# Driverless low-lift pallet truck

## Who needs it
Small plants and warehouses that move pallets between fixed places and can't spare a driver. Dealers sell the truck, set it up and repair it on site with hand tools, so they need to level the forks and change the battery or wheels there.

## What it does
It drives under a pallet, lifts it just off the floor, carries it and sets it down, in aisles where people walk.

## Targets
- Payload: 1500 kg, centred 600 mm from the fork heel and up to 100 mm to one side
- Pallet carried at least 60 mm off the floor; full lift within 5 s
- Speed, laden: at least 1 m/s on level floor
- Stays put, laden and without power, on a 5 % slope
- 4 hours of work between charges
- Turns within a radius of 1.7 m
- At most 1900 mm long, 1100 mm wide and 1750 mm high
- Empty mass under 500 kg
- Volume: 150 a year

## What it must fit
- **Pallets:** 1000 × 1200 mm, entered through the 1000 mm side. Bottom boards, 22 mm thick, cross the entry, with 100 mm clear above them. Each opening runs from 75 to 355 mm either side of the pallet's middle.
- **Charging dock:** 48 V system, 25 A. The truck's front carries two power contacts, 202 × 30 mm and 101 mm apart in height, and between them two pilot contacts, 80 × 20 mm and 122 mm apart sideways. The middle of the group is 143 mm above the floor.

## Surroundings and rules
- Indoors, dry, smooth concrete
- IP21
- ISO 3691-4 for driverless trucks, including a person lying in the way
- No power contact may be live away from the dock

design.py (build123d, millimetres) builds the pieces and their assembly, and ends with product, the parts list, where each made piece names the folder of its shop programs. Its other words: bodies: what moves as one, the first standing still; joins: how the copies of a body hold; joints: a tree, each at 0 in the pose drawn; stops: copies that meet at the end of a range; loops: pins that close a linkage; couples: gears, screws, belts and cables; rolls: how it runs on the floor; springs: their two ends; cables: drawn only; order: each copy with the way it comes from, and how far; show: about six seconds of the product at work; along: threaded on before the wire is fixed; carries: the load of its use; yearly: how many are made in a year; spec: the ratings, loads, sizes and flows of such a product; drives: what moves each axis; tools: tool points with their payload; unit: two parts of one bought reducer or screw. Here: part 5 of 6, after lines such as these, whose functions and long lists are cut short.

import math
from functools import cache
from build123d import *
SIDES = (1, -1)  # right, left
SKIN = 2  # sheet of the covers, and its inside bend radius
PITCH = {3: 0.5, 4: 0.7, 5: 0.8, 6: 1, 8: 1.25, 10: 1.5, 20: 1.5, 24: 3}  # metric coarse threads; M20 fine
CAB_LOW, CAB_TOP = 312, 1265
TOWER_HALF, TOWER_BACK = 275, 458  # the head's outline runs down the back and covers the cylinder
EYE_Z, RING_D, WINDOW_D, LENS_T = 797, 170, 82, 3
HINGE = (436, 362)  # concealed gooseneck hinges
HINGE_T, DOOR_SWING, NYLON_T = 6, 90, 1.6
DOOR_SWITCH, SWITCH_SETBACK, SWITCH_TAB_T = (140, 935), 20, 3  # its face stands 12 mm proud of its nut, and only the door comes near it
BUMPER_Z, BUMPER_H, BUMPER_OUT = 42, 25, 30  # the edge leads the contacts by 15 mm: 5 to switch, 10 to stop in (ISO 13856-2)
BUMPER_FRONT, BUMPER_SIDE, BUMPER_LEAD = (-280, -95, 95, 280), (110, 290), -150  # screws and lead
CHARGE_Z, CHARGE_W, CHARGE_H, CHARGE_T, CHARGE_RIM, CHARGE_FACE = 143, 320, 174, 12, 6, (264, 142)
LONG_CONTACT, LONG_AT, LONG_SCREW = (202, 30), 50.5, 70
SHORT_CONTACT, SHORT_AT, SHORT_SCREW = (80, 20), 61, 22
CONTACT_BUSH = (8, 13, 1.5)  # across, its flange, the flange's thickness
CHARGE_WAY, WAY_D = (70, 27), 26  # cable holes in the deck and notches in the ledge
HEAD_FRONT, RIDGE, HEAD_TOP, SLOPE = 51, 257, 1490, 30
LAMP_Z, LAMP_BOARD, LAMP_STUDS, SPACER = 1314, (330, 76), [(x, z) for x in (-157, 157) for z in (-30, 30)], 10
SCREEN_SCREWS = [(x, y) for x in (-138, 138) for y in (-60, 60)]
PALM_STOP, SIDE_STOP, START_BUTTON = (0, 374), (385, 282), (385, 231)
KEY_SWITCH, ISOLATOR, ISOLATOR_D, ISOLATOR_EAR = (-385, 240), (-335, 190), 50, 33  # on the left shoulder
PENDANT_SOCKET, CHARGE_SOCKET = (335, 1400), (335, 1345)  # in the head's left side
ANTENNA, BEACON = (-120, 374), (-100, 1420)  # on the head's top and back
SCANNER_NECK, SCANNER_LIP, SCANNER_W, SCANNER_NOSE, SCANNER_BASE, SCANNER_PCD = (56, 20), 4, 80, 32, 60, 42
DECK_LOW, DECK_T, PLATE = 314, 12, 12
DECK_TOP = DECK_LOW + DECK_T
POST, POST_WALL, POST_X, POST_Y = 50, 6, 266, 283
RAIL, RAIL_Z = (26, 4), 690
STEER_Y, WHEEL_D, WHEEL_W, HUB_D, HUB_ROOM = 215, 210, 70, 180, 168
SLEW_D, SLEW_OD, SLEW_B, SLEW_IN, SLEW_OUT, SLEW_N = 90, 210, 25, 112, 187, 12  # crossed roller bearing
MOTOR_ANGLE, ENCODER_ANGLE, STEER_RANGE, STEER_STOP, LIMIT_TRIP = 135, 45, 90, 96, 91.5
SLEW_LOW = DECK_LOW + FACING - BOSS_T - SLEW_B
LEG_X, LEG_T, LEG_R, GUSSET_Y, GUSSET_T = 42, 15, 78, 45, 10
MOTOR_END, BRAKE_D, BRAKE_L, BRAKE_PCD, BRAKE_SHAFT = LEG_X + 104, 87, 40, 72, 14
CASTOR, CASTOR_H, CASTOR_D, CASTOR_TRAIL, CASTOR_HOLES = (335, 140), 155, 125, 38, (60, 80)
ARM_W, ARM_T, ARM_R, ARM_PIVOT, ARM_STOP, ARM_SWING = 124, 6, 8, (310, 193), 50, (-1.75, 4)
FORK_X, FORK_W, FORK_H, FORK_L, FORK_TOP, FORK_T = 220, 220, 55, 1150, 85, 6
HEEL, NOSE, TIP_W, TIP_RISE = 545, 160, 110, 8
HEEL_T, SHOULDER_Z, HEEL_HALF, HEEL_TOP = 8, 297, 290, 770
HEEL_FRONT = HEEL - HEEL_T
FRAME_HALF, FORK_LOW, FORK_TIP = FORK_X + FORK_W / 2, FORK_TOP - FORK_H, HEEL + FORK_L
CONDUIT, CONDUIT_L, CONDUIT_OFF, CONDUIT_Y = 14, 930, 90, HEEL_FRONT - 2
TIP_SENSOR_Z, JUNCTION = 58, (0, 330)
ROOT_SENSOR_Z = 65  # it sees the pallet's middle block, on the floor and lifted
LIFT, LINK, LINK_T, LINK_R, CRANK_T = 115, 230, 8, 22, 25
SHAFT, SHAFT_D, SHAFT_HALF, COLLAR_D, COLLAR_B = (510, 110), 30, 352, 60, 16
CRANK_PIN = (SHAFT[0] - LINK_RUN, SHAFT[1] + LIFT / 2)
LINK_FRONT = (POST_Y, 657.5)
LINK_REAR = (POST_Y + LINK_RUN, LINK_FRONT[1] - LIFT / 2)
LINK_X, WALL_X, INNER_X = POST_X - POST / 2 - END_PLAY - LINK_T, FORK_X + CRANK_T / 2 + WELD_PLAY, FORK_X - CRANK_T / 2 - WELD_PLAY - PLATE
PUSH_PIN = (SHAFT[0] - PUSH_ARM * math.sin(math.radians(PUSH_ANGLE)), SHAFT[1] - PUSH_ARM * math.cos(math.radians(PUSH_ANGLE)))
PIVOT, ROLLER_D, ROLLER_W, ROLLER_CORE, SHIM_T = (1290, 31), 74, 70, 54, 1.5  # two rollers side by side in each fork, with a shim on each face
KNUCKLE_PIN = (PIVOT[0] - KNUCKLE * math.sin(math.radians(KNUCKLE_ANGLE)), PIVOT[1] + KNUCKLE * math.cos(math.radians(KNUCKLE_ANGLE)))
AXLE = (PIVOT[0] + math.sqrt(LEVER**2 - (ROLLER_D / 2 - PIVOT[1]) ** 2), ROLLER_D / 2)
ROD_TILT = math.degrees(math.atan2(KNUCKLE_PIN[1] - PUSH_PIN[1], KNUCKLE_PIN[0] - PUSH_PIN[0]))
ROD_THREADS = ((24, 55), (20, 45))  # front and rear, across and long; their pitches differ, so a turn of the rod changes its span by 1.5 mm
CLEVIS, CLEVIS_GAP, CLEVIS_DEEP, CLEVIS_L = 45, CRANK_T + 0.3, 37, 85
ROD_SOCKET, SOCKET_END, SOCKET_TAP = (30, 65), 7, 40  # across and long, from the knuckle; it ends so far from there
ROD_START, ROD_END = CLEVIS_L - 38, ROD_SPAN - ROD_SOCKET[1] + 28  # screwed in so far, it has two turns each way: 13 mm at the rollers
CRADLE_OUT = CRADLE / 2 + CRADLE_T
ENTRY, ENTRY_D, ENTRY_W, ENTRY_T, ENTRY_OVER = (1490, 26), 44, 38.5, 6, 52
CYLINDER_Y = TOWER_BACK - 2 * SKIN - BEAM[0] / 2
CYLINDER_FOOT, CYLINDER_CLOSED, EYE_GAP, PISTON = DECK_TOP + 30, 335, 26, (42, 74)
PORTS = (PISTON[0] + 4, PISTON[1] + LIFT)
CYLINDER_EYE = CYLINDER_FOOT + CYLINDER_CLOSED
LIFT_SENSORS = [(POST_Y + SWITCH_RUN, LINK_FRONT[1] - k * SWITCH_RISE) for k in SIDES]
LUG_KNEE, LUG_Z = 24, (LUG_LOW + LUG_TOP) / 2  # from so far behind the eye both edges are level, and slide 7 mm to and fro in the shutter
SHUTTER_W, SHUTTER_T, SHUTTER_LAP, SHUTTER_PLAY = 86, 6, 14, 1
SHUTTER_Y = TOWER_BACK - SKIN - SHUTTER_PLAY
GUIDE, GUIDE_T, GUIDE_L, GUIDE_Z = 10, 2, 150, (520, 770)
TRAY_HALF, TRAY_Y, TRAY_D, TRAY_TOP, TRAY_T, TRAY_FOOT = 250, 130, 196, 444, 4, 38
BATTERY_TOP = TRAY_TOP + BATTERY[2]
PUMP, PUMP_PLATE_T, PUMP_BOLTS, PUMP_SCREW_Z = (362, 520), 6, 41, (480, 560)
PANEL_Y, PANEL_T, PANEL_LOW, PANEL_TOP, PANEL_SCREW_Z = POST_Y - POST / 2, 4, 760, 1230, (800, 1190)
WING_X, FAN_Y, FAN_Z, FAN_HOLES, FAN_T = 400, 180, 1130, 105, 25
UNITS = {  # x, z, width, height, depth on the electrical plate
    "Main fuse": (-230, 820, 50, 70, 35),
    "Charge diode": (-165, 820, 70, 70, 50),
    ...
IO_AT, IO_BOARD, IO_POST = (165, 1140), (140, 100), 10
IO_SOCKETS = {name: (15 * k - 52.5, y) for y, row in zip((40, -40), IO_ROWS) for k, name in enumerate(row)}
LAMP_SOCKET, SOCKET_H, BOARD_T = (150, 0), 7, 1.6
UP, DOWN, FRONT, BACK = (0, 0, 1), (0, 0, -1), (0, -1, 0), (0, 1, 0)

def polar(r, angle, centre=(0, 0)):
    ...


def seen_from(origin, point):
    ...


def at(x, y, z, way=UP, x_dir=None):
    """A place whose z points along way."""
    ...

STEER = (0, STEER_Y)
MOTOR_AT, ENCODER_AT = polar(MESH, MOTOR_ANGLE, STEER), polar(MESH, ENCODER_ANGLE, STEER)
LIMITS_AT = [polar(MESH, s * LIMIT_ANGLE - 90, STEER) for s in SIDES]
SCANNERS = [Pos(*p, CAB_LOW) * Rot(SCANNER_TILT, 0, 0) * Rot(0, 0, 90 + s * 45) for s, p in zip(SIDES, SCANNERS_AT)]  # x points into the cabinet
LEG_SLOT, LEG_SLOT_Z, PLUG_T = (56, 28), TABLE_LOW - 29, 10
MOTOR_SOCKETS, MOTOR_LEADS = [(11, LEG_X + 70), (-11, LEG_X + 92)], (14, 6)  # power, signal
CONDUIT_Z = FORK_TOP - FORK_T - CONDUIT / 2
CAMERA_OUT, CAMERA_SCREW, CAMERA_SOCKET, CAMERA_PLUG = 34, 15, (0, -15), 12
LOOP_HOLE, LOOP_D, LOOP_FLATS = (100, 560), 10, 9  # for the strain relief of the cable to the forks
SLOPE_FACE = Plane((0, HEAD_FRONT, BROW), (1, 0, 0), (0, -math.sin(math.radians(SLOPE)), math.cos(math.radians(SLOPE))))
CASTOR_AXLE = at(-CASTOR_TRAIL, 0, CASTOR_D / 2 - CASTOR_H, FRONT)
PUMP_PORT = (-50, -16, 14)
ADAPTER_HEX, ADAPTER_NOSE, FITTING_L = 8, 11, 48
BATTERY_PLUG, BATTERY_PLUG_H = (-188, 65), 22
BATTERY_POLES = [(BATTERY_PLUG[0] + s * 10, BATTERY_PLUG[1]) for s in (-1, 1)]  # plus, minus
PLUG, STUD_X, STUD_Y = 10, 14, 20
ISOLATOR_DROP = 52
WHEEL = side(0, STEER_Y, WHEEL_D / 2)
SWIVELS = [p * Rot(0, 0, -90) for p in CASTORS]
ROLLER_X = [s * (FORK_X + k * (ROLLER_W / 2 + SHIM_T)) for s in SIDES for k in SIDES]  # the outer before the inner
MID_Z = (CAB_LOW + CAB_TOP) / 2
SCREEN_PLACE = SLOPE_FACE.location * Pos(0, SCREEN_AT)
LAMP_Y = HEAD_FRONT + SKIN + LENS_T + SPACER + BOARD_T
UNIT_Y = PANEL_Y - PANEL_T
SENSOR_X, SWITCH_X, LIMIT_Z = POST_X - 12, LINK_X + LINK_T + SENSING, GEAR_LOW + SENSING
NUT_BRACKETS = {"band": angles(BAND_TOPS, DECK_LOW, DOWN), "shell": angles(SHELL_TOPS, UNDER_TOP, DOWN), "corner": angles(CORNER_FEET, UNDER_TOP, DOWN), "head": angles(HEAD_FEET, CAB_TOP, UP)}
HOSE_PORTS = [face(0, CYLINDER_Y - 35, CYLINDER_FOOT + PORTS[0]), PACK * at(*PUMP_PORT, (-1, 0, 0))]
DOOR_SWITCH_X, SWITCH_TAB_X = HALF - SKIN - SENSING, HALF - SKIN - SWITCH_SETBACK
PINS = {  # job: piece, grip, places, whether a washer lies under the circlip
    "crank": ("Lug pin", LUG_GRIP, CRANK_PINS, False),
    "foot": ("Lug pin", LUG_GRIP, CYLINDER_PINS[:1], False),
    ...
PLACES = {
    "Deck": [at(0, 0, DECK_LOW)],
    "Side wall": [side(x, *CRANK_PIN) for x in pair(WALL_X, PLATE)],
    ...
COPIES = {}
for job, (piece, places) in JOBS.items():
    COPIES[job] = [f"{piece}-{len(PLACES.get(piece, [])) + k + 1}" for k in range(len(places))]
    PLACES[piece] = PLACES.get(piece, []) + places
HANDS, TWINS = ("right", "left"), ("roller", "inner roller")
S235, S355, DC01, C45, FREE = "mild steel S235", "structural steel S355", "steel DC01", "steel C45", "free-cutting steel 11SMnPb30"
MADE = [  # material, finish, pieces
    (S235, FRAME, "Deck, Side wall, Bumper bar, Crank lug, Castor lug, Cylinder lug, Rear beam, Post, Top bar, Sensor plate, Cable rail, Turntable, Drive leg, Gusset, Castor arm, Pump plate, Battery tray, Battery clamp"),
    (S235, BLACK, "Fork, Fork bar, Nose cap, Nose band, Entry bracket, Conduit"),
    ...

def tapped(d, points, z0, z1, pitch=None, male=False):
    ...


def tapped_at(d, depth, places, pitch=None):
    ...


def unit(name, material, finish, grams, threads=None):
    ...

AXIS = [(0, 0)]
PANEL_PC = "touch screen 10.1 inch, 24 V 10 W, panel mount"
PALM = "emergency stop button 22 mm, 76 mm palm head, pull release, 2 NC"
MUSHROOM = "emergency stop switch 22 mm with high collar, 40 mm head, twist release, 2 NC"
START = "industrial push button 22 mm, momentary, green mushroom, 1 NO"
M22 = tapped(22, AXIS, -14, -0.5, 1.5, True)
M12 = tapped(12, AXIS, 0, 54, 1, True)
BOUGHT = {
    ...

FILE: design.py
    "Camera": unit("depth camera, 5 W, power over Ethernet", "aluminium", "black paint", 140, tapped(4, [(s * CAMERA_SCREW, 0) for s in SIDES], 0, -8)),
    "Inductive switch": unit("inductive proximity switch M12 x 1, 4 mm, 24 V PNP", "brass", "nickel", 35, M12),
    "Door switch": unit("inductive safety switch M12 x 1, 4 mm, non-flush, 24 V, two outputs", "brass", "nickel", 35, M12),
    "Photo sensor": unit("photoelectric sensor M12 x 1, 300 mm, 24 V PNP, with test input", "brass", "nickel", 35, M12),
    "Junction box": unit("sensor junction box, 4 x M12, 24 V", "PA6", "black plastic", 130),
    "Screen": unit(PANEL_PC, "ABS", "#b4b4b4 plastic", 1100, tapped(4, SCREEN_SCREWS, 0, 7)),
    "Screen glass": unit(PANEL_PC, "glass", "#0c3f6e plastic", 170),
    "Palm stop body": unit(PALM, "PA6", "#8a2a22 plastic", 120, M22),
    "Palm stop head": unit(PALM, "PA6", "#5a1410 plastic", 60),
    "Side stop body": unit(MUSHROOM, "PA6", "#3c3c44 plastic", 55, M22),
    "Side stop head": unit(MUSHROOM, "PA6", "#d8584a plastic", 16),
    "Start body": unit(START, "PA6", "#0a4a10 plastic", 30, M22),
    "Start head": unit(START, "PA6", "#1eb428 plastic", 10),
    "Key switch": unit("key switch 22 mm, off, manual and automatic, 3 NO", "PA6", "black plastic", 60, M22),
    "Pendant socket": unit("panel socket 22 mm, 8 poles, with cap, for the hand pendant", "PA6", "black plastic", 40, M22),
    "Charge socket": unit("panel socket 22 mm, 2 shrouded poles, 60 V 25 A, with cap, for the service charger", "PA6", "black plastic", 50, M22),
    "Antenna": unit("puck antenna 2.4 and 5 GHz, 50 across, M22 stud", "ABS", "white plastic", 60, M22),
    "Beacon": unit("flashing beacon with horn, amber, 90 dB, 24 V 2 W, 22 mm panel mount", "PC", "#f0a010 plastic", 80, M22),
    "Ring nut": unit("panel nut M22 x 1.5", "PA6", "black plastic", 3, tapped(22, AXIS, 0, 6, 1.5)),
    "Battery": unit("LiFePO4 battery 51.2 V 60 Ah, 100 A, with protection board (BMS), thermistor, CAN, shrouded power plug and handles", "steel", "#24408e paint", 32000),
    "Isolator": unit("battery isolator switch 48 V 100 A, panel mount, lockable, with terminal cover", "PA6", "red plastic", 260),
    "Charge diode": unit("blocking diode 200 V 60 A on a heat sink, with terminal cover", "aluminium", "black paint", 320),
    "Main fuse": unit("fuse holder with fuse 58 V 80 A and terminal cover", "PA6", "black plastic", 120),
    "Distributor": unit("DC distribution block 48 V 125 A, permanent plus, switched plus and minus, with a fuse for each branch", "PA6", "grey plastic", 380),
    **{f"{job} contactor": unit("DC contactor 48 V 100 A, coil 24 V 4 W, with mirror contact and terminal cover", "PA6", "black plastic", 430) for job in ("Main", "Charge", "Pump")},
    "Precharge relay": unit("precharge module 48 V: relay with 24 V coil, 33 ohm 50 W resistor and bus-ready contact", "PA6", "black plastic", 160),
    "Brake resistor": unit("braking resistor 1.5 ohm 100 W, 3 kJ a pulse, in an aluminium case, with thermal switch", "aluminium", "aluminium", 300),
    "Drive amplifier": unit("servo drive 48 V, 20 A, 60 A peak, CANopen, brake chopper 45 A, quick-stop input, safe torque off, safe brake output, encoder output", "aluminium", "black paint", 900),
    "Steering amplifier": unit("servo drive 48 V, 6 A, 18 A peak, CANopen, safe torque off, encoder output", "aluminium", "black paint", 500),
    "Converter": unit("DC-DC converter 48 V to 24 V, 10 A, with enable input", "aluminium", "aluminium", 650),
    "Wireless switch": unit("Ethernet switch with wireless client and one powered port, 24 V 12 W", "steel", "#2f5d8a paint", 420),
    "Computer": unit("fanless industrial computer 24 V 30 W, with CAN", "aluminium", "#55585e paint", 1500),
    "Safety controller": unit("safety controller 24 V 5 W, two channels, with speed monitor, CANopen Safety, Ethernet and delayed relay outputs", "PC", "yellow plastic", 600),
    "Fan": unit("fan 120 x 25, 24 V 3 W", "PBT", "black plastic", 150),
    "Weld stud": unit("weld stud M4 x 20, ISO 13918 PT, steel 4.8, copper plated", S235, "copper plated steel", 1.66, tapped(4, AXIS, 2, 20, male=True)),
    "Strain relief": unit("strain relief bushing, hole 10 x 9, round cord 5", "PA6", "black plastic", 0.95),
    "Tube plug": unit("tube end plug or cap, plug for tube 20 x 20 x 1-2", "polyethylene", "black plastic", 1.8),
    "Handle spacer": unit("aluminium round spacer M6 x 20, plain, outside 12", "aluminium", "aluminium", 4.4),
    "Entry sleeve": unit("steel round spacer M8 x 40, bore 8.4, outside 20", "steel", "zinc steel", 81),
    "Spacer": unit("round spacer M4 x 10, bore 4.3, outside 8, nylon", "PA6", "white plastic", 0.4),
    "Board post": unit("male-female hexagon standoff M3 x 10 + 6, 5.5 across flats, brass", "brass", "brass", 2.23, tapped(3, AXIS, -0.75, -6, male=True) + tapped(3, AXIS, IO_POST, IO_POST - 6)),
    "Shoulder screw": unit("shoulder screw 8 x 10, M6, ISO 7379, 12.9", "alloy steel 12.9", "blackened steel", 11.1, tapped(6, AXIS, -2.6, -11, male=True)),
    "Long shoulder screw": unit("shoulder screw 8 x 20, M6, ISO 7379, 12.9", "alloy steel 12.9", "blackened steel", 15.1, tapped(6, AXIS, -2.6, -11, male=True)),
    **{name: {"bought": size} for name, size in {"Dowel": "ISO2338 8x20", "Sensor nut": "ISO4035 M12x1", "Washer": "ISO7089 M20", "Hinge washer": "NYLON M8", "Magnet": "MAGNET 15x3", "Tie rod": "ROD M8x300"}.items()},
    **{name: {"bought": f"{standard} {name.split()[-1]}"} for name in PLACES for kind, standard in (("Cap screw", "ISO4762"), ("Button screw", "ISO7380"), ("Lock nut", "ISO10511"), ("Clinch nut", "CLINCH")) if name.startswith(kind)},
}
PIECES = {name: {"folder": name.lower().replace(" ", "_"), "material": material, "finish": finish} for material, finish, names in MADE for name in names.split(", ")} | BOUGHT
for name, threads in {  # threads between made pieces and fine ones
    "Deck": tapped(12, LIMITS_AT, DECK_T, 0, 1),
    "Sensor plate": tapped(12, [seen_from((POST_Y + POST / 2, LINK_FRONT[1]), p) for p in LIFT_SENSORS], 6, 0, 1),
    "Heel plate": tapped(12, [(0, ROOT_SENSOR_Z)], HEEL_T, 0, 1),
    "Nose band": tapped_at(12, FORK_T, [at(0, NOSE, TIP_SENSOR_Z, BACK)], 1),
    "Push rod": [t for (d, length), end, k in zip(ROD_THREADS, (ROD_START, ROD_END), SIDES) for t in tapped(d, AXIS, end, end + k * (length - 2 * PITCH[d]), male=True)],
    "Clevis": tapped(ROD_THREADS[0][0], AXIS, CLEVIS_L, CLEVIS_DEEP),
    "Rod socket": tapped(ROD_THREADS[1][0], AXIS, -ROD_SOCKET[1], SOCKET_TAP - 3 - ROD_SOCKET[1]),
}.items():
    PIECES[name]["threads"] = threads


def every(*names):
    """The copies of these pieces, or of these jobs."""
    return [c for n in names for c in (COPIES[n] if n in COPIES else [f"{n}-{k + 1}" for k in range(len(PLACES[n]))])]


def hand(k, *names):
    """Their right (0) or left (1) half."""
    return [c for n in names for all_ in [every(n)] for c in all_[k * len(all_) // 2 : (k + 1) * len(all_) // 2]]


def quarter(k, *names):
    """Their share of one of the four load rollers."""
    return [c for n in names for all_ in [every(n)] for c in all_[k * len(all_) // 4 : (k + 1) * len(all_) // 4]]


def pinned(job):
    return [f"{job} pin", *[f"{job} washer"] * PINS[job][3], f"{job} clip"]


def put(copies, way=None, travel=30):
    return {"put": every(copies) if isinstance(copies, str) else copies, **({"from": list(way), "travel": travel} if way else {})}


def fit(job, travel=None, only=None):
    """Small parts go in along their own axes, those that point one way in one step."""
    ways = {}
    for copy in only or every(job):
        piece, _, k = copy.rpartition("-")
        place = PLACES[piece][int(k) - 1]
        ways.setdefault(tuple(round(v, 4) + 0.0 for v in Plane(place).z_dir), []).append(copy)
    return [put(copies, way, travel or int(piece.rpartition("x")[2]) + 3) for way, copies in ways.items()]


def pin_up(job, k=None):
    steps = zip(pinned(job), [PINS[job][1] + 8, *[10] * 2])
    return [s for name, travel in steps for s in fit(name, travel, None if k is None else hand(k, name))]


def group(name, steps, way, travel):
    return [{"group": name, "steps": steps}, put([f"@{name}"], way, travel)]


def joined(kind, a, b):
    """Joins between two lists of copies: each of the longer with its share of the shorter."""
    a, b = (every(v) if isinstance(v, str) else v for v in (a, b))
    n = max(len(a), len(b))
    return [[a[k * len(a) // n], b[k * len(b) // n], kind] for k in range(n)]


def out(k):
    return (SIDES[k], 0, 0)


RIGHT, LEFT = out(0), out(1)
BODIES = {
    "chassis": ["Deck-1"],
    "turntable": every("Turntable", "Drive leg", "Cable plug", "Bore plug", "Gusset", "Ring gear", "Slew outer ring", "Gearbox carrier", "Drive motor", "Drive brake", "slew outer", "dowel", "carrier", "motor", "brake"),
    "drive wheel": every("Gearbox drum", "Wheel hub", "Drive tyre", "hub"),
    "drive rotor": ["Drive rotor-1", "Gearbox sun-1", "Key-1", "Brake disc-1"],
    "steering pinion": every("Steering shaft", "Pinion", "Pinion washer", "pinion") + ["Key-2"],
    "encoder pinion": every("Encoder shaft", "Encoder key", "Encoder pinion", "Encoder washer", "encoder pinion"),
    "cylinder": ["Cylinder barrel-1", "Hose adapter-1", "Hose fitting-1", "Breather-1"],
    "piston": ["Cylinder rod-1"],
    "crank": every("Crank", "Torque tube", "crank bush", "shaft bush", "crank nipple"),
    "shutter": ["Shutter-1"],
    "fork frame": every("Heel plate", "Heel web", "Fork", "Fork bar", "Root web", "Nose cap", "Nose band", "Pivot block", "Entry bracket", "Conduit", "Cheek", "Rib", "Root rib", "Top beam", "Lift lug", "Cross shaft", "Collar", "Crank spacer", "collar lock", "Pivot pin", "pivot lock", "tip", "tip nut", "Junction box", "junction", *pinned("eye"), "entry sleeve", "entry bolt", "entry nut", *pinned("rib")),
    "palm stop": ["Palm stop head-1"],
    "side stop": ["Side stop head-1"],
    "start button": ["Start head-1"],
}
for k, h in enumerate(HANDS):
    BODIES |= {
        f"{h} castor arm": hand(k, "Castor arm", "Castor plate", "castor", "castor nut", "low seat", *pinned("arm")) + hand(k, "Spring seat")[:1],
        f"{h} castor fork": hand(k, "Castor fork"),
        f"{h} castor wheel": hand(k, "Castor wheel"),
        f"{h} link": hand(k, "Upper link", "link bush"),
        f"{h} rod": hand(k, "Push rod", "Rod socket", "Rod head", "Clevis", "Clevis pin", "pin nipple", "clevis lock", "jam nut", "head bush"),
        f"{h} bracket": hand(k, "Bracket lever", "Roller arm", "Arm tie", "lever bush", "Knuckle pin", "Roller axle", "axle lock", "Bearing inner ring", "Shim"),
        **{f"{h} {roller}": quarter(2 * k + j, "Roller hub", "Roller tyre", "Bearing outer ring") for j, roller in enumerate(TWINS)},
        f"{h} entry roller": hand(k, "Entry roller"),
        f"{h} door": hand(k, "Door", "Door bar", "Handle", "Hinge arm", "handle spacer", "handle", "earth", "earth nut"),
    }

# Screws in tapped steel go in with medium thread locker, and the head stands on a bead of sealant; neither is drawn
JOINS = [
    # MAG fillet welds
    *[j for name in ("Side wall", "Crank lug", "Castor lug", "Cylinder lug", "Rear beam", "Post") for j in joined("weld", name, "Deck")],
    *joined("weld", "Side wall", "Rear beam"), *joined("weld", "Post", "Top bar"), ["Sensor plate-1", "Post-1", "weld"], *joined("weld", "Cable rail", "Post"),
    *joined("weld", "Drive leg", "Turntable"), *joined("weld", "Gusset", "Turntable"), *joined("weld", "Gusset", "Drive leg"),
    *[j for name in ("Fork", "Fork bar", "Root web", "Cheek", "Rib", "Root rib", "Heel web", "Top beam") for j in joined("weld", name, "Heel plate")],
    *joined("weld", "Heel web", "Rib"), *joined("weld", "Heel web", "Cheek"),
    *[j for name in ("Fork bar", "Root web", "Nose cap", "Nose band", "Pivot block", "Entry bracket", "Conduit") for j in joined("weld", name, "Fork")], *joined("weld", "Fork bar", "Pivot block"),
    *joined("weld", "Nose band", "Nose cap"), *joined("weld", "Entry bracket", "Nose cap"), *joined("weld", "Rib", "Top beam"), *joined("weld", "Lift lug", "Top beam"),
    *joined("weld", "Crank", "Torque tube"), *joined("weld", "Rod socket", "Rod head"), *joined("weld", "Bracket lever", "Arm tie"), *joined("weld", "Roller arm", "Arm tie"),
    # TIG stitches on the covers, ground flush where they show; the studs by capacitor discharge
    *joined("weld", "Ledge", "Skirt"), *joined("weld", "Splice tab", "Skirt"), *joined("weld", "band bracket", "Band"),
    *[j for name in ("shell bracket", "shell foot", "Shell rib", "Door tab", "Switch tab") for j in joined("weld", name, "Front shell")],
    *joined("weld", "corner bracket", "Corner panel"), *joined("weld", "corner foot", "Corner panel"), *joined("weld", "Head rib", "Head top"),
    *joined("weld", "Hinge arm", "Door"), *joined("weld", "Door bar", "Door"), *joined("weld", "Hinge arm", "Door bar"),
    *joined("weld", "upper guide", "Rear cover"), *joined("weld", every("lower guide", "shutter rest"), "Lower cover"),
    *[j for name in ("Head top", "head bracket", "lamp stud") for j in joined("weld", name, "Head wall")], *joined("weld", "ring stud", "Eye ring"),
    *joined("press", "lug bush", "Castor lug"), *joined("press", "lever bush", "Bracket lever"), *joined("press", "crank bush", "Crank"), *joined("press", "shaft bush", "Crank"),
    *joined("press", "link bush", "Upper link"), *joined("press", "head bush", "Rod head"), *joined("press", "Bearing outer ring", "Roller hub"), *joined("press", "dowel", "Turntable"),
    *joined("press", "axle lock", every("Roller arm")[::2]), *joined("press", "clevis lock", "Clevis"), *joined("press", "pivot lock", "Pivot block"), *joined("press", "collar lock", "Collar"),
    *joined("press", "corner clinch", "Corner panel"), *joined("press", "head clinch", "Head cover"), *joined("press", "skirt clinch", "Skirt"), *joined("press", "splice clinch", "Splice tab"),
    *[j for cover in NUT_BRACKETS for j in joined("press", f"{cover} bracket nut", f"{cover} bracket")],
    *joined("press", "Cable plug", "Drive leg"), *joined("press", "Bore plug", "Turntable"), *joined("press", "Lead plug", "Deck"), *joined("press", "rib plug", "Shell rib"), *joined("snap", "Strain relief", "Lower cover"),
    *[j for job in PINS for j in joined("snap", f"{job} clip", f"{job} pin")],
    *[j for job, wall in {"crank": "Crank lug", "foot": ["Cylinder lug-1"], "eye": ["Lift lug-1"], "rib": "Rib", "post": "Post", "arm": "Castor arm"}.items() for j in joined("press", f"{job} pin", wall)],
    # acrylic foam tape, and epoxy for the magnets
    *[j for name in ("Chevron lens", "Stripe lens", "Eye window") for j in joined("glue", name, "Front shell")], *joined("glue", "Side window", "Head wall"), *joined("glue", "Magnet", "Door tab"),
    *joined("glue", "Screen glass", "Screen"),  # bonded by the screen's maker
]


def hinge(name, on, moves, point, axis=RIGHT, **more):
    return {"name": name, "type": "hinge", "on": on, "moves": moves, "at": list(point), "axis": list(axis), **more}


def slide(name, on, moves, point, axis, travel):
    return {"name": name, "type": "slide", "on": on, "moves": moves, "at": list(point), "axis": list(axis), "range": [0, travel]}


JOINTS = [
    hinge("steer", "chassis", "turntable", (*STEER, SLEW_LOW + SLEW_B / 2), UP, range=[-STEER_RANGE, STEER_RANGE]),  # limit switches and stop posts lie just beyond
    hinge("drive", "turntable", "drive wheel", WHEEL.position),
    hinge("drive rotor", "turntable", "drive rotor", (LEG_X, STEER_Y, WHEEL_D / 2)),
    hinge("steering pinion", "chassis", "steering pinion", (*MOTOR_AT, DECK_TOP), UP),
    hinge("encoder pinion", "chassis", "encoder pinion", (*ENCODER_AT, DECK_TOP), UP),
    hinge("cylinder", "chassis", "cylinder", (0, CYLINDER_Y, CYLINDER_FOOT)),
    slide("lift", "cylinder", "piston", (0, CYLINDER_Y, CYLINDER_EYE), UP, LIFT),
    hinge("crank", "chassis", "crank", (0, *CRANK_PIN)),
    hinge("cross shaft", "crank", "fork frame", (0, *SHAFT)),
    slide("shutter", "chassis", "shutter", (0, SHUTTER_Y - SHUTTER_T / 2, LUG_Z), UP, LIFT),
    slide("palm stop", "chassis", "palm stop", (*PALM_STOP, HEAD_TOP), DOWN, 5),
    slide("side stop", "chassis", "side stop", (*SIDE_STOP, CAB_TOP), DOWN, 5),
    slide("start button", "chassis", "start button", (*START_BUTTON, CAB_TOP), DOWN, 5),
]
LOOPS = [
    {"between": ["piston", "fork frame"], "at": [0, CYLINDER_Y, CYLINDER_EYE], "axis": RIGHT},
    {"between": ["shutter", "fork frame"], "type": "slot", "at": [(EYE_GAP + PLATE) / 2, SHUTTER_Y - SHUTTER_T / 2, LUG_Z], "axis": RIGHT, "along": BACK},
]
STOPS = [{"joint": "lift", "at": end, "between": ["Cylinder rod-1", "Cylinder barrel-1"]} for end in (0, LIFT)]
for k, (s, h) in enumerate(zip(SIDES, HANDS)):
    JOINTS += [
        hinge(f"{h} castor arm", "chassis", f"{h} castor arm", (s * CASTOR[0], *ARM_PIVOT), LEFT, range=[0, ARM_SWING[1]]),  # the level floor ends it at 0; into a hollow it droops 5 mm more, to its stop
        hinge(f"{h} castor swivel", f"{h} castor arm", f"{h} castor fork", (s * CASTOR[0], CASTOR[1], CASTOR_H - 10), UP),
        hinge(f"{h} castor wheel", f"{h} castor fork", f"{h} castor wheel", (SWIVELS[k] * CASTOR_AXLE).position),
        hinge(f"{h} link", "chassis", f"{h} link", (s * (LINK_X + LINK_T / 2), *LINK_FRONT)),
        hinge(f"{h} rod", "crank", f"{h} rod", (s * FORK_X, *PUSH_PIN)),
        hinge(f"{h} bracket", "fork frame", f"{h} bracket", (s * FORK_X, *PIVOT)),
        *[hinge(f"{h} {roller}", f"{h} bracket", f"{h} {roller}", (ROLLER_X[2 * k + j], *AXLE)) for j, roller in enumerate(TWINS)],
        hinge(f"{h} entry roller", "fork frame", f"{h} entry roller", (s * FORK_X, *ENTRY)),
        hinge(f"{h} door", "chassis", f"{h} door", (s * HINGE[0], HINGE[1], MID_Z), (0, 0, s), range=[0, DOOR_SWING], holds_by=[hand(k, "Magnet")[0], *hand(k, "Door")]),
    ]
    LOOPS += [
        {"between": [f"{h} link", "fork frame"], "at": [s * (LINK_X + LINK_T / 2), *LINK_REAR], "axis": RIGHT},
        {"between": [f"{h} rod", f"{h} bracket"], "at": [s * FORK_X, *KNUCKLE_PIN], "axis": RIGHT},
    ]
    STOPS += [
        {"joint": f"{h} castor arm", "at": ARM_SWING[1], "between": [hand(k, "arm pin")[1], hand(k, "Castor lug")[0]]},
        {"joint": f"{h} door", "at": 0, "between": [*hand(k, "Door"), hand(k, "Door tab")[0]]},
        {"joint": f"{h} door", "at": DOOR_SWING, "between": [hand(k, "Hinge arm")[0], *hand(k, "door stop")]},
    ]


def load_roller(k):
    ends = zip(quarter(k, "Bearing inner ring"), quarter(k, "Bearing outer ring"), (RIGHT, LEFT))
    shims = [put([shim], way, 5) for shim, way in zip(quarter(k, "Shim"), (RIGHT, LEFT))]
    return group(f"load roller {k + 1}", [put(quarter(k, "Roller hub", "Roller tyre")), *[put([a, b], way, 16) for a, b, way in ends], *shims], DOWN, 70)


def roller_set(k):
    """Rod, bracket and load rollers of one fork."""
    h, forward = HANDS[k], [0, *polar(-1, ROD_TILT)]
    plates = [put([plate], way, 65) for name in ("Bracket lever", "Roller arm") for plate, way in zip(hand(k, name), (RIGHT, LEFT))]
    screwed = [put(hand(k, "Push rod")), put(hand(k, "jam nut"), [-v for v in forward], 40), put(hand(k, "Clevis"), forward, 42)]
    rod = [put(hand(k, "Rod socket")), put(hand(k, "Rod head"), BACK), *fit("head bush", 28, hand(k, "head bush")), *group(f"{h} push rod", screwed, forward, 32)]
    return [
        put(hand(k, "Arm tie")), *plates, *fit("lever bush", 28, hand(k, "lever bush")),
        *load_roller(2 * k), *load_roller(2 * k + 1), put(hand(k, "Roller axle"), RIGHT, 2 * CRADLE_OUT + 5), *fit("axle lock", 48, hand(k, "axle lock")),
        *group(f"{h} rod", rod, UP, 50), put(hand(k, "Knuckle pin"), RIGHT, 130),
    ]


def fork_weldment(k):
    return [put(hand(k, "Fork")), put(hand(k, "Conduit"), DOWN, 70), put(hand(k, "Pivot block"), DOWN, 80), put(hand(k, "Fork bar"), DOWN, 40), put(hand(k, "Root web"), DOWN, 60), put(hand(k, "Nose cap"), BACK), put(hand(k, "Entry bracket"), DOWN, 80), put(hand(k, "Nose band"), DOWN, 60)]


def castor(k):
    h, nuts = HANDS[k], hand(k, "castor nut")
    steps = [put(hand(k, "Castor arm")), put(hand(k, "Spring seat")[:1], UP), *fit("low seat", None, hand(k, "low seat")), put(hand(k, "Castor plate", "Castor fork", "Castor wheel"), DOWN), *fit("castor", None, hand(k, "castor")), *[{"put": nuts[j : j + 2], "path": [[0, 0, -14], [60 * (1 - j), 0, 0]]} for j in (0, 2)]]
    return [put(hand(k, "Castor spring"), DOWN), *group(f"{h} castor", steps, DOWN, 80), *pin_up("arm", k)]


def door(k):
    steps = [put(hand(k, "Door")), put(hand(k, "Door bar"), out(1 - k)), put(hand(k, "Hinge arm"), out(1 - k), 40), put(hand(k, "handle spacer"), out(k)), put(hand(k, "Handle"), out(k)), *fit("handle", None, hand(k, "handle")), *fit("earth", None, hand(k, "earth")), *fit("earth nut", 8, hand(k, "earth nut"))]
    return [*group(f"{HANDS[k]} door", steps, out(k), 90), put(hand(k, "Hinge washer"), BACK, 35), *fit("hinge", 25, hand(k, "hinge")), *fit("top hinge", 35, hand(k, "top hinge")), *fit("door stop", None, hand(k, "door stop"))]


def with_nuts(carriers, nuts, way, travel):
    """Each takes its clinch nut before it is welded on."""
    return [s for carrier, nut in zip(carriers, nuts) for s in group(f"{carrier} with its nut", [put([carrier]), *fit(None, 5, [nut])], way, travel)]


def brackets(cover, way, travel, k=None):
    return with_nuts(*(every(job) if k is None else hand(k, job) for job in (f"{cover} bracket", f"{cover} bracket nut")), way, travel)


def corner(k):
    steps = [put(hand(k, "Corner panel")), put(hand(k, "corner foot"), DOWN, 40), *brackets("corner", UP, 40, k), *fit("corner clinch", 5, hand(k, "corner clinch"))]
    return group(f"{HANDS[k]} corner", steps, BACK, 110)


DRIVE_UNIT = [
    put("Turntable"), put("Drive leg", DOWN), put("Gusset", DOWN), *fit("dowel", 20),
    put(every("Gearbox carrier", "Gearbox drum", "Gearbox sun"), LEFT), *fit("carrier"),
    *group("drive motor", [put(every("Drive motor", "Drive rotor")), put(["Key-1"], BACK, 8)], RIGHT, 60), *fit("motor"), put(every("Drive brake", "Brake disc"), RIGHT, 25), *fit("brake"),
    put(every("Wheel hub", "Drive tyre"), LEFT, 80), *fit("hub"),
    put("Ring gear", UP), put(every("Slew inner ring", "Slew outer ring"), UP), *fit("slew outer"), put("Bearing boss", UP), put("Cable plug", RIGHT, 16), put("Bore plug", DOWN, 20),
]
STEERING_UNIT = [put(every("Steering motor", "Steering shaft")), put(["Key-2"], (*polar(1, MOTOR_ANGLE + 180), 0), 8), put("Pinion", DOWN, 35), put("Pinion washer", DOWN), *fit("pinion")]
FORK_UNIT = [
    put("Heel plate"), put("Rib", FRONT), put("Root rib", FRONT), put("Top beam", FRONT, 80), put("Lift lug", FRONT), put("Cheek", FRONT), put("Heel web", FRONT, 70),
    *[s for k, h in enumerate(HANDS) for s in group(f"{h} fork", fork_weldment(k), BACK, 30)],
    *fit("tip", 12), *fit("tip nut", 56), put("Junction box", FRONT), *fit("junction"),
    *[s for k, h in enumerate(HANDS) for s in group(f"{h} entry", [put(hand(k, "Entry roller")), put(hand(k, "entry sleeve"), RIGHT, 45)], DOWN, 50)], *fit("entry bolt"), *fit("entry nut", 16),
    *[s for k, h in enumerate(HANDS) for s in group(f"{h} roller set", roller_set(k), DOWN, 90)], *fit("Pivot pin", 82), *fit("pivot lock", 45),
    *group("crank", [put("Torque tube"), put(["Crank-1"], RIGHT), put(["Crank-2"], LEFT), *fit("shaft bush", 28), *fit("crank bush", 28), *fit("crank nipple", 8)], FRONT, 90),
    put("Crank spacer", FRONT, 70), put("Cross shaft", RIGHT, 2 * SHAFT_HALF), put(["Collar-1"], RIGHT), put(["Collar-2"], LEFT), *fit("collar lock", 60),
    *[s for k, h in enumerate(HANDS) for s in group(f"{h} clevis pin", [put(hand(k, "Clevis pin")), *fit("pin nipple", 20, hand(k, "pin nipple"))], out(1 - k), 75)], *fit("clevis lock", 45),
    *[s for k, h in enumerate(HANDS) for s in group(f"{h} link", [put(hand(k, "Upper link")), *fit("link bush", 12, hand(k, "link bush"))], FRONT, 60)], *pin_up("rib"),
]
SKIRT_UNIT = [
    put("Skirt"), *fit("skirt clinch", 5), put("Ledge", UP), *with_nuts(every("Splice tab"), every("splice clinch"), BACK, 40), put("Safety edge", FRONT, 340), *fit("bumper"),
    *group("charge block", [put("Charge block"), put(every("Long contact", "Short contact"), FRONT, 12), *fit("contact bush", 14), *fit("contact")], FRONT, 20), *fit("block bush", 20), *fit("charge block"),
]
SHELL_UNIT = [
    put("Front shell"), put("shell foot", DOWN, 40), *brackets("shell", UP, 40), put("Shell rib", BACK), put(every("Door tab", "Switch tab"), BACK, 40), *fit("door sensor", 25), *fit("door sensor nut", 42), *fit("door sensor outer nut", 22), *[put(hand(k, "Magnet"), out(1 - k), 6) for k in (0, 1)], *fit("rib plug", 14),
    put(every("Chevron lens", "Stripe lens"), BACK), *group("eye ring", [put("Eye ring"), *fit("ring stud", 25)], FRONT, 25), put("Eye window", FRONT),
    *group("camera", [put("Camera bracket"), put("Camera", FRONT, 40), *fit("camera")], BACK, 25), *fit("ring nut", 20),
]
HEAD_UNIT = [
    put("Head wall"), *brackets("head", DOWN, 40), *fit("lamp stud", 25), put("Head top", UP), put("Head rib", DOWN), *[put(hand(k, "Side window"), out(1 - k)) for k in (0, 1)], put("Blue lens", BACK), *fit("lamp spacer", 20), put("Lamp board", BACK, 12), *fit("lamp nut", 8),
    put(every("Screen", "Screen glass"), SLOPE_FACE.z_dir, 35), *fit("screen"), put(every("Palm stop body", "Palm stop head"), UP, 50), *fit("palm nut", 46),
    put("Antenna", UP, 20), *fit("antenna nut", 16), put(every("Pendant socket", "Charge socket"), LEFT, 50), *fit("socket nut", 46),
]
TOP_UNIT = [put("Top plate"), *group("head", HEAD_UNIT, UP, 20), *fit("head"), put(every("Side stop body", "Side stop head"), UP, 50), put(every("Start body", "Start head"), UP, 50), put("Key switch", UP, 50), *fit("button nut", 46), put("Isolator", UP, 60), *fit("isolator screw"), *fit("isolator nut", 12)]
PANEL_UNIT = [put("Electrical plate"), put("Fan", FRONT, 140), put("Fan guard", FRONT, 140), *fit("fan"), put(every(*UNITS), FRONT), *fit("unit"), *fit("board post", 10), put("Control board", FRONT), *fit("board")]
BATTERY_UNIT = [put("Battery tray"), *fit("tie rod", 20), *fit("tie lock", 16), put("Battery", UP, 290), put("Battery clamp", UP), *fit("tie nut", 20)]
ORDER = [
    put("Deck"), put("Crank lug", DOWN), put("Side wall", DOWN), put("Rear beam", BACK, 90), put("Castor lug", DOWN), put("Cylinder lug", UP), put("Post", UP), put("Sensor plate", BACK), put("Cable rail", FRONT), put("Top bar", UP),
    *fit("lug bush", 18), put("Stop post", DOWN), *fit("stop"), *fit("limit", 50), *fit("limit nut", 18), *fit("lift switch", 16), *fit("lift switch nut", 52),
    *group("encoder", [put(every("Steering encoder", "Encoder shaft")), put("Encoder key", (*polar(1, ENCODER_ANGLE + 180), 0), 5)], UP, 30), *fit("encoder", 75), put("Encoder pinion", DOWN), put("Encoder washer", DOWN), *fit("encoder pinion"),
    *group("drive unit", DRIVE_UNIT, DOWN, 70), *fit("slew inner"), *group("steering unit", STEERING_UNIT, UP, 60), *fit("gearhead", 230),
    {"put": every("Gear guard"), "path": [[0, 0, -62], [0, 260, 0]]}, *fit("guard"),
    *group("band", [put("Band"), *brackets("band", BACK, 30)], DOWN, 150), *fit("band top"), *fit("band rear"), put("Bumper bar", DOWN), *fit("bumper bolt"),
    put(every("Spring seat")[1::2], DOWN), *fit("high seat"), *castor(0), *castor(1),
    *group("cylinder", [put(every("Cylinder barrel", "Cylinder rod")), put(["Hose adapter-1", "Breather-1"], FRONT, 15)], UP, 50), *pin_up("foot"),
    *[s for k, h in enumerate(HANDS) for s in group(f"{h} scanner", [put(hand(k, "Scanner")), put(hand(k, "Scanner bracket"), UP), *fit("scanner", None, hand(k, "scanner"))], UP, 55)], *fit("scanner foot"),
    *group("power pack", [put("Power pack"), put(["Hose adapter-2"], LEFT, 15), put("Pump plate", BACK), *fit("pack")], RIGHT, 220), *fit("pump plate"),
    *fit("Hose fitting", 12),  # the hose comes with both ends crimped on
    *door(0), *door(1), *corner(0), *corner(1), *fit("corner"),
    *group("lower cover", [put("Lower cover"), put(every("lower guide", "shutter rest"), FRONT), put("Strain relief", BACK, 12)], BACK, 30), put("Shutter", UP, GUIDE_L + 10),
    {"group": "rear cover", "steps": [put("Rear cover"), put("upper guide", FRONT)]}, {"put": ["@rear cover"], "path": [[0, 0, GUIDE_L], [0, 30, 0]]}, *fit("rear cover"), put(every("Right rear skirt", "Left rear skirt"), BACK, 60), *fit("rear skirt"),
    *group("fork unit", FORK_UNIT, BACK, 260), *pin_up("crank"), *[{"put": hand(k, "post pin"), "path": [[s * 110, 0, 0], [0, 0, 120], [0, -300, 0]]} for k, s in enumerate(SIDES)], *fit("post washer", 10), *fit("post clip", 10), *pin_up("eye"),
    *group("skirt", SKIRT_UNIT, FRONT, 400), *fit("splice"), put("Lead plug", UP, 16),
    *group("battery", BATTERY_UNIT, UP, 30), *fit("tray"), *group("electrical plate", PANEL_UNIT, FRONT, 260), *fit("panel"),
    *group("shell", SHELL_UNIT, FRONT, 150), *fit("shell"), *group("top", TOP_UNIT, UP, 55), *fit("top"),
    *group("head cover", [put("Head cover"), *fit("head clinch", 5), put("Beacon", BACK, 50), *fit("beacon nut", 46)], BACK, 90), *fit("head cover"),
]


def cable(d, colour, *way):
    """A cable along corners, rounded to four diameters where there is room; a body's name hands the corners after it to that body."""
    body, corners = "chassis", []
    for item in way:
        if isinstance(item, str):
            body = item
        else:
            corners.append((body, Vector(item)))
    legs = [b - a for (_, a), (_, b) in zip(corners, corners[1:])]
    through = [(*corners[0], legs[0])]
    for k, (body, p) in enumerate(corners[1:-1]):
        before, after = legs[k : k + 2]
        room = min(before.length / (1 + (k > 0)), after.length / (1 + (k < len(legs) - 2))) - 0.5
        run = min(4 * d * math.tan(math.radians(before.get_angle(after)) / 2), room)
        through += [(body, p - before.normalized() * run, before), (body, p + after.normalized() * run, after)] if run > 0.5 else [(body, p, after)]
    through.append((*corners[-1], legs[-1]))
    return {"d": d, "finish": f"{colour} rubber", "through": [[body, [round(v, 1) for v in p], [round(v, 3) for v in leg.normalized()]] for body, p, leg in through]}


def port(name, row, off):
    """A plug in the upper (1) or lower (-1) row of a unit."""
    x, z, w, h, d = UNITS[name]
    return x + off, UNIT_Y - d - PLUG, z + row * (h / 2 - 14)


def stud(name, s):
    x, z, w, h, d = UNITS[name]
    return x + s * STUD_X, UNIT_Y - d - PLUG, z - STUD_Y


def socket(name):
    return IO_AT[0] + IO_SOCKETS[name][0], UNIT_Y - IO_POST - BOARD_T - SOCKET_H, IO_AT[1] + IO_SOCKETS[name][1]


def lead(d, colour, start, lane, *way):
    """From a terminal on the electrical plate forward to its lane, and in that plane to the first corner, which is given as x and z."""
    return cable(d, colour, start, (start[0], lane, start[2]), (way[0][0], lane, way[0][1]), *way[1:])


def jumper(d, colour, start, lane, end):
    return lead(d, colour, start, lane, (end[0], end[2]), end)


def riser(d, colour, start, lane, x, y, z, *way):
    """Back between the battery and the electrical plate, and down to z."""
    return lead(d, colour, start, lane, (x, OVER), (x, y, OVER), (x, y, z), *way)


def fork_lead(s):
    x, mid, (box, z) = s * (FORK_X - CONDUIT_OFF), s * FORK_X, JUNCTION
    return cable(4, "black", "fork frame", (mid, FORK_TIP - SENSOR_L, TIP_SENSOR_Z), (mid, 1605, TIP_SENSOR_Z), (s * 168, 1575, TIP_SENSOR_Z), (x, 1510, CONDUIT_Z), (x, CONDUIT_Y + CONDUIT_L, CONDUIT_Z), (x, CONDUIT_Y, CONDUIT_Z), (x, 474, CONDUIT_Z), (x, 474, 160), (s * 72, GLAND_Y, 230), (s * 72, GLAND_Y, z - 15), (s * 45, GLAND_Y, z - 15))


def skirt_lead(d, colour, start, lane, behind, z, x, low, *way):
    """Down behind the battery, forward under its tray at z, and down through deck and ledge. Its bight lets the skirt come forward until the lead's end can be reached."""
    bight = x + math.copysign(BIGHT, x)
    return riser(d, colour, start, lane, behind, BEHIND, z, (bight, BEHIND - 50, z), (bight, WAY_Y + 50, z), (x, WAY_Y, z), (x, WAY_Y, low), *way)

def motor_lead(colour, off, lane, k):
    """From its tie on the cable rail it hangs free for 500 mm, down the steering axis to the plug in the leg: it twists 180 degrees a metre."""
    (y, x), d = MOTOR_SOCKETS[k], MOTOR_LEADS[k]
    y, slot = STEER_Y + y, LEG_SLOT_Z
    return riser(d, colour, port("Drive amplifier", -1, off), lane, -14 * k, PANEL_Y - RAIL[1] - 1 - d / 2, 430, (0, y, 355), (0, y, DECK_TOP), "turntable", (0, y, slot), (x, y, slot), (x, y, WHEEL_D / 2 + 52))


def head_lead(d, colour, start, lane, y, z):
    """Up through the top plate to a socket in the head's left side."""
    return lead(d, colour, start, lane, (-170, z), (-170, y, z), (44 - TOWER_HALF, y, z))


def isolator_lead(start, lane, s):
    x, y = ISOLATOR[0] + s * STUD_X, ISOLATOR[1]
    return lead(8, "red", start, lane, (x, 910), (x, y, 1100), (x, y, CAB_TOP - ISOLATOR_DROP))


OVER, BEHIND, UNDER_HEAD, SENSOR_L, GLAND_Y, BIGHT = 742, 249, 1205, 60, HEEL_FRONT - 13, 140
POLES = [(x, TRAY_Y + y, BATTERY_TOP + BATTERY_PLUG_H) for x, y in BATTERY_POLES]
PUMP_POLES = [(PUMP[0] + s * 20, PANEL_Y - PUMP_PLATE_T - 50, PUMP[1] + 220) for s in (-1, 1)]
SCAN_OUT, SCAN_DATA = ([tuple((p * Pos(0, y, SCANNER_BASE)).position) for p in SCANNERS] for y in (-4, 4))
TUNNEL, LUG_Y = 400, CONTACT_BUSH[2] + 5
SCREEN_OUT = [tuple((SCREEN_PLACE * Pos(-70, 0, -z)).position) for z in (30, 70)]
WAY_X, WAY_Y = CHARGE_WAY
SWITCH_LOW = CAB_TOP - 44

# Rails
#   48 V permanent, 80 A: battery plug, main fuse, isolator, distributor; 16 mm2. It feeds the converter. It takes 25 A from the dock through the charge contactor
#   and the blocking diode, so the contacts are never live from the battery; 6 mm2. The service socket charges it directly, also when the battery is flat; 2 x 4 mm2.
#   48 V switched, 80 A: main contactor, distributor; drive amplifier (60 A peak, 2 x 6 mm2), steering amplifier (18 A peak, 2 x 2.5 mm2), pump contactor (25 A, 6 mm2).
#   Before every closing of the main contactor, the precharge relay fills the amplifiers' 4 mF through 33 ohm: 1.8 A at most, and within 2 V of the battery after 0.5 s.
#   If the battery takes no charge, the drive amplifier's chopper holds the rail at 61 V on the brake resistor: 2.5 kW, against 2 kW and 1.2 kJ of a laden stop; 2 x 4 mm2.
#   24 V, 10 A: converter, which runs only while the key switch closes its enable; computer, safety controller, Ethernet switch, control board; 2 x 1 mm2. The computer
#   passes it on to the screen, the switch to the camera, and the safety controller to its sensors and to both amplifiers, for their logic and the brake.
#   3.3 V for its controller and 5 V for its gate drivers, 0.5 A each: made on the control board.
# Drives
#   Drive motor and brake: drive amplifier, torsion cable 4 x 4 mm2 with a brake pair; its encoder: the same, screened cable; both twist in the steering bore.
#   Steering motor and its encoder: steering amplifier.
#   Pump motor: pump contactor. That coil, the charge contactor's, the lowering valve, the fans, the lamps and the beacon with its horn: outputs of the control board.
# Sensors
#   Steering limits, lift switches, the dock contacts and the charge contactor's mirror contact: inputs of the control board.
#   Camera, antenna, the scanners' data and the safety controller: Ethernet switch. Screen: computer. CAN: computer, both amplifiers, control board, battery.
# Stop circuit
#   Inputs of the safety controller: both stop buttons, safety edge, both outputs of each scanner, both door switches,
#   start button, key switch, pendant, the drive's speed and direction (encoder output of its amplifier) and the steering angle, which it checks against the steering
#   motor's encoder (output of its amplifier): 3 degrees between them stop the truck. It works the precharge relay, and closes the main contactor on its bus-ready contact.
#   From speed and angle it picks the scanners' fields. They reach 1.1 m at any speed, so that the dipping plane finds a person who lies 0.2 m before the laden truck's
#   stopping way of 0.9 m begins; such a stop lasts until the start button is pressed. At the dock they shrink to none: there it allows 0.05 m/s, and the edge guards.
#   It allows no more in sharp turns and, front first, for the first 1.1 m after every standstill and every sharp turn, where a person who lies can be under the plane.
#   Forks first it allows 0.3 m/s, with beacon and horn on (ISO 3691-4); the laden truck then stops in 0.1 m, a third of the tip sensors' reach.
#   A scanner or tip sensor makes a controlled stop (SS1): the amplifier brakes into battery or resistor with 190 N m, 0.65 m from 1.1 m/s laden; at standstill, or at once
#   if the speed doesn't fall, the brake closes and safe torque off follows. Stop buttons, edge, doors and overspeed close the brake at once, and drop torque and main contactor.
#   The brake alone gives 6 N m x 30 / 0.105 m = 1700 N: 0.7 m laden, 1.2 kJ, and it holds on 8 %. Every stop drops the enable that feeds pump, valve and charge contactor.
#   The pendant drives it by hand, or lifts the brake for pushing.
# Each cable is drawn as one sheath, without its cores, plugs, ring lugs and ties
CABLES = [
    # 48 V
    lead(8, "red", stud("Main fuse", 1), 132, (POLES[0][0], 757), (*POLES[0][:2], 757), POLES[0]),
    lead(8, "black", port("Distributor", -1, -45), 132, (POLES[1][0], 757), (*POLES[1][:2], 757), POLES[1]),
    isolator_lead(stud("Main fuse", -1), 176, -1),
    isolator_lead(port("Distributor", 1, -45), 156, 1),
    head_lead(9, "black", port("Distributor", -1, -4), 124, *CHARGE_SOCKET),
    jumper(8, "red", port("Distributor", 1, -27), 152, stud("Main contactor", -1)),
    jumper(8, "red", stud("Main contactor", 1), 152, port("Distributor", 1, -9)),
    jumper(6, "red", port("Distributor", -1, -31), 168, port("Precharge relay", -1, 0)),
    jumper(8, "black", port("Drive amplifier", 1, -20), 160, port("Brake resistor", 1, 0)),
    jumper(10, "black", port("Distributor", 1, 9), 144, port("Drive amplifier", -1, 40)),
    jumper(7, "black", port("Distributor", 1, 27), 168, port("Steering amplifier", -1, 28)),
    jumper(6, "black", port("Distributor", 1, 45), 168, port("Converter", -1, 25)),
    jumper(6, "red", port("Distributor", -1, 45), 160, stud("Charge diode", 1)),
    jumper(6, "red", stud("Charge diode", -1), 152, stud("Charge contactor", -1)),
    jumper(6, "red", port("Distributor", -1, 27), 152, stud("Pump contactor", -1)),
    lead(6, "red", stud("Pump contactor", 1), 152, (PUMP_POLES[0][0], 775), (*PUMP_POLES[0][:2], 775), PUMP_POLES[0]),
    lead(6, "black", port("Distributor", -1, 9), 136, (PUMP_POLES[1][0], 785), (*PUMP_POLES[1][:2], 785), PUMP_POLES[1]),
    skirt_lead(6, "red", stud("Charge contactor", 1), 160, WAY_X, TUNNEL, WAY_X, CHARGE_Z + LONG_AT, (WAY_X, LUG_Y, CHARGE_Z + LONG_AT)),
    skirt_lead(6, "black", port("Distributor", -1, -18), 148, -WAY_X, TUNNEL, -WAY_X, CHARGE_Z - LONG_AT, (-WAY_X, LUG_Y, CHARGE_Z - LONG_AT)),
    # motors
    motor_lead("orange", -10, 100, 0),
    motor_lead("green", -40, 140, 1),
    cable(4, "black", "turntable", *[(x, STEER_Y + MOTOR_SOCKETS[0][0], WHEEL_D / 2 + 47) for x in (MOTOR_SOCKETS[0][1] + 11, MOTOR_END + 16)]),  # on to the brake
    riser(7, "orange", port("Steering amplifier", -1, -8), 132, -26, MOTOR_AT[1], DECK_TOP + 165, (MOTOR_AT[0] + 44, MOTOR_AT[1], DECK_TOP + 165)),
    riser(5, "green", port("Steering amplifier", -1, -28), 168, -40, MOTOR_AT[1], DECK_TOP + 200, (MOTOR_AT[0] + 44, MOTOR_AT[1], DECK_TOP + 200)),
    riser(5, "violet", port("Safety controller", -1, 48), 128, *ENCODER_AT, DECK_TOP + 60),
    # 24 V and data
    jumper(5, "grey", port("Converter", 1, -32), 160, port("Computer", -1, 70)),
    jumper(5, "grey", port("Converter", 1, -12), 152, port("Safety controller", -1, 8)),
    jumper(5, "grey", port("Converter", 1, 12), 160, socket("supply")),
    jumper(5, "grey", port("Converter", 1, 32), 168, port("Wireless switch", 1, -28)),
    jumper(5, "violet", port("Computer", -1, -60), 168, port("Drive amplifier", 1, -40)),
    jumper(5, "violet", port("Drive amplifier", 1, 10), 152, port("Steering amplifier", 1, -28)),
    jumper(5, "violet", port("Steering amplifier", 1, 28), 136, socket("CAN")),
    riser(5, "violet", socket("battery"), 112, -150, POLES[0][1], BATTERY_TOP + 12),
    jumper(5, "blue", port("Computer", -1, 40), 168, port("Wireless switch", 1, 0)),
    lead(5, "blue", port("Wireless switch", -1, -20), 164, (0, EYE_Z - CAMERA_SOCKET[1]), (0, SKIN + CAMERA_OUT + CAMERA_PLUG, EYE_Z - CAMERA_SOCKET[1])),
    lead(4, "black", port("Wireless switch", 1, 30), 140, (ANTENNA[0], 1310), (*ANTENNA, 1310), (*ANTENNA, HEAD_TOP - 14)),
    jumper(5, "blue", port("Wireless switch", 1, 15), 148, port("Safety controller", 1, 12)),
    lead(5, "blue", port("Wireless switch", -1, 28), 168, (SCAN_DATA[0][0], 870), (*SCAN_DATA[0][:2], 670), SCAN_DATA[0]),
    lead(5, "blue", port("Wireless switch", -1, 4), 152, (SCAN_DATA[1][0], 870), (*SCAN_DATA[1][:2], 670), SCAN_DATA[1]),
    lead(7, "black", port("Computer", 1, 40), 160, (SCREEN_OUT[1][0], 1290), SCREEN_OUT[1], SCREEN_OUT[0]),
    # stop circuit
    jumper(5, "yellow", port("Safety controller", -1, -48), 152, port("Drive amplifier", 1, 40)),
    jumper(5, "green", port("Safety controller", -1, -36), 144, port("Drive amplifier", 1, 25)),
    jumper(4, "yellow", port("Safety controller", -1, -22), 152, port("Steering amplifier", 1, 0)),
    jumper(4, "green", port("Safety controller", -1, -15), 160, port("Steering amplifier", 1, 14)),
    jumper(4, "yellow", port("Safety controller", -1, -8), 136, port("Main contactor", 1, 0)),
    jumper(4, "yellow", port("Safety controller", -1, 0), 128, port("Precharge relay", 1, 0)),
    jumper(4, "yellow", port("Safety controller", 1, 48), 156, socket("enable")),
    lead(4, "yellow", port("Safety controller", 1, -18), 156, (PALM_STOP[0], 1300), (*PALM_STOP, 1300), (*PALM_STOP, HEAD_TOP - 44)),
    lead(4, "yellow", port("Safety controller", 1, 30), 152, (320, UNDER_HEAD), (320, SIDE_STOP[1], UNDER_HEAD), (*SIDE_STOP, UNDER_HEAD), (*SIDE_STOP, SWITCH_LOW)),
    lead(4, "yellow", port("Safety controller", 1, 21), 144, (340, UNDER_HEAD), (340, START_BUTTON[1], UNDER_HEAD), (*START_BUTTON, UNDER_HEAD), (*START_BUTTON, SWITCH_LOW)),
    *[lead(4, colour, start, 156, (x, UNDER_HEAD), (x, y, UNDER_HEAD), (KEY_SWITCH[0], y, UNDER_HEAD), (KEY_SWITCH[0], y, SWITCH_LOW)) for colour, start, x, y in (("yellow", port("Safety controller", 1, -48), -300, KEY_SWITCH[1] + 4), ("grey", port("Converter", -1, -25), -307, KEY_SWITCH[1] - 4))],
    *[lead(4, "yellow", port("Safety controller", 1, s * 39), DOOR_SWITCH[0], (s * 330, DOOR_SWITCH[1]), (s * (DOOR_SWITCH_X - SENSOR_L), *DOOR_SWITCH)) for s in SIDES],
    head_lead(6, "yellow", port("Safety controller", 1, -28), 140, *PENDANT_SOCKET),
    skirt_lead(4, "yellow", port("Safety controller", 1, -8), 120, -100, TUNNEL + 18, 8 - WAY_X, 180, (BUMPER_LEAD, 15, 100), (BUMPER_LEAD, 15, BUMPER_Z), (BUMPER_LEAD, 0, BUMPER_Z)),
    lead(6, "yellow", port("Safety controller", -1, 36), 136, (SCAN_OUT[0][0], 900), (*SCAN_OUT[0][:2], 700), SCAN_OUT[0]),
    lead(6, "yellow", port("Safety controller", -1, 22), 144, (SCAN_OUT[1][0], 900), (*SCAN_OUT[1][:2], 700), SCAN_OUT[1]),
    # control board
    jumper(4, "grey", socket("charge coil"), 144, port("Charge contactor", 1, 0)),
    jumper(4, "grey", socket("pump coil"), 168, port("Pump contactor", 1, 0)),
    lead(5, "grey", socket("valve"), 164, (360, 900), (360, 76, 700), (PUMP[0] + 20, 76, PUMP[1]), (PUMP[0] + 20, PANEL_Y - PUMP_PLATE_T - 150, PUMP[1])),
    lead(4, "grey", socket("right fan"), 168, (330, 1045), (384, 140, 1045), (384, 140, FAN_Z - 60)),
    lead(4, "grey", socket("left fan"), 164, (-330, 1045), (-384, 140, 1045), (-384, 140, FAN_Z - 60)),
    lead(4, "grey", socket("lamps"), 168, (LAMP_SOCKET[0], LAMP_Z + LAMP_SOCKET[1]), (LAMP_SOCKET[0], LAMP_Y + SOCKET_H, LAMP_Z + LAMP_SOCKET[1])),
    lead(4, "grey", socket("beacon"), 148, (BEACON[0], 1300), (BEACON[0], 340, 1300), (BEACON[0], 340, BEACON[1]), (BEACON[0], TOWER_BACK + SKIN - 44, BEACON[1])),
    lead(4, "black", socket("lift high"), 160, (322, 960), (322, LIFT_SENSORS[1][0], 960), (322, *LIFT_SENSORS[1]), (SWITCH_X + SENSOR_L, *LIFT_SENSORS[1])),
    lead(4, "black", socket("lift low"), 160, (334, 972), (334, LIFT_SENSORS[0][0], 972), (334, *LIFT_SENSORS[0]), (SWITCH_X + SENSOR_L, *LIFT_SENSORS[0])),
    riser(4, "black", socket("right limit"), 160, *LIMITS_AT[0], LIMIT_Z + SENSOR_L),
    riser(4, "black", socket("left limit"), 108, -120, BEHIND, 375, (*LIMITS_AT[1], 375), (*LIMITS_AT[1], LIMIT_Z + SENSOR_L)),
    *[skirt_lead(3, "grey", socket("dock"), 112, s * (WAY_X + 8), TUNNEL, s * (WAY_X + 8), CHARGE_Z, (s * (SHORT_AT + SHORT_SCREW), LUG_Y, CHARGE_Z)) for s in SIDES],
    # to the forks, by a hanging loop
    riser(5, "black", port("Safety controller", 1, 2), 116, LOOP_HOLE[0] - 10, 400, LOOP_HOLE[1], (LOOP_HOLE[0], 435, LOOP_HOLE[1]), (LOOP_HOLE[0], 480, LOOP_HOLE[1]), (LOOP_HOLE[0], 480, 450), "fork frame", (LOOP_HOLE[0], 480, 270), (LOOP_HOLE[0], GLAND_Y, 270), (LOOP_HOLE[0], GLAND_Y, JUNCTION[1] + 15), (45, GLAND_Y, JUNCTION[1] + 15)),
    *[fork_lead(s) for s in SIDES],
    cable(4, "black", "fork frame", (0, HEEL - SENSOR_L, ROOT_SENSOR_Z), (0, 470, ROOT_SENSOR_Z), (0, 476, 160), (-90, GLAND_Y, 260), (-90, GLAND_Y, JUNCTION[1] + 15), (-45, GLAND_Y, JUNCTION[1] + 15)),
    # oil: a DN6 hose from the power pack to the cylinder
    cable(12, "black", tuple((HOSE_PORTS[1] * Pos(0, 0, FITTING_L)).position), (190, 236, PUMP[1] + PUMP_PORT[2]), (40, 280, 500), "cylinder", (0, 280, CYLINDER_FOOT + PORTS[0]), tuple((HOSE_PORTS[0] * Pos(0, 0, FITTING_L)).position)),
]
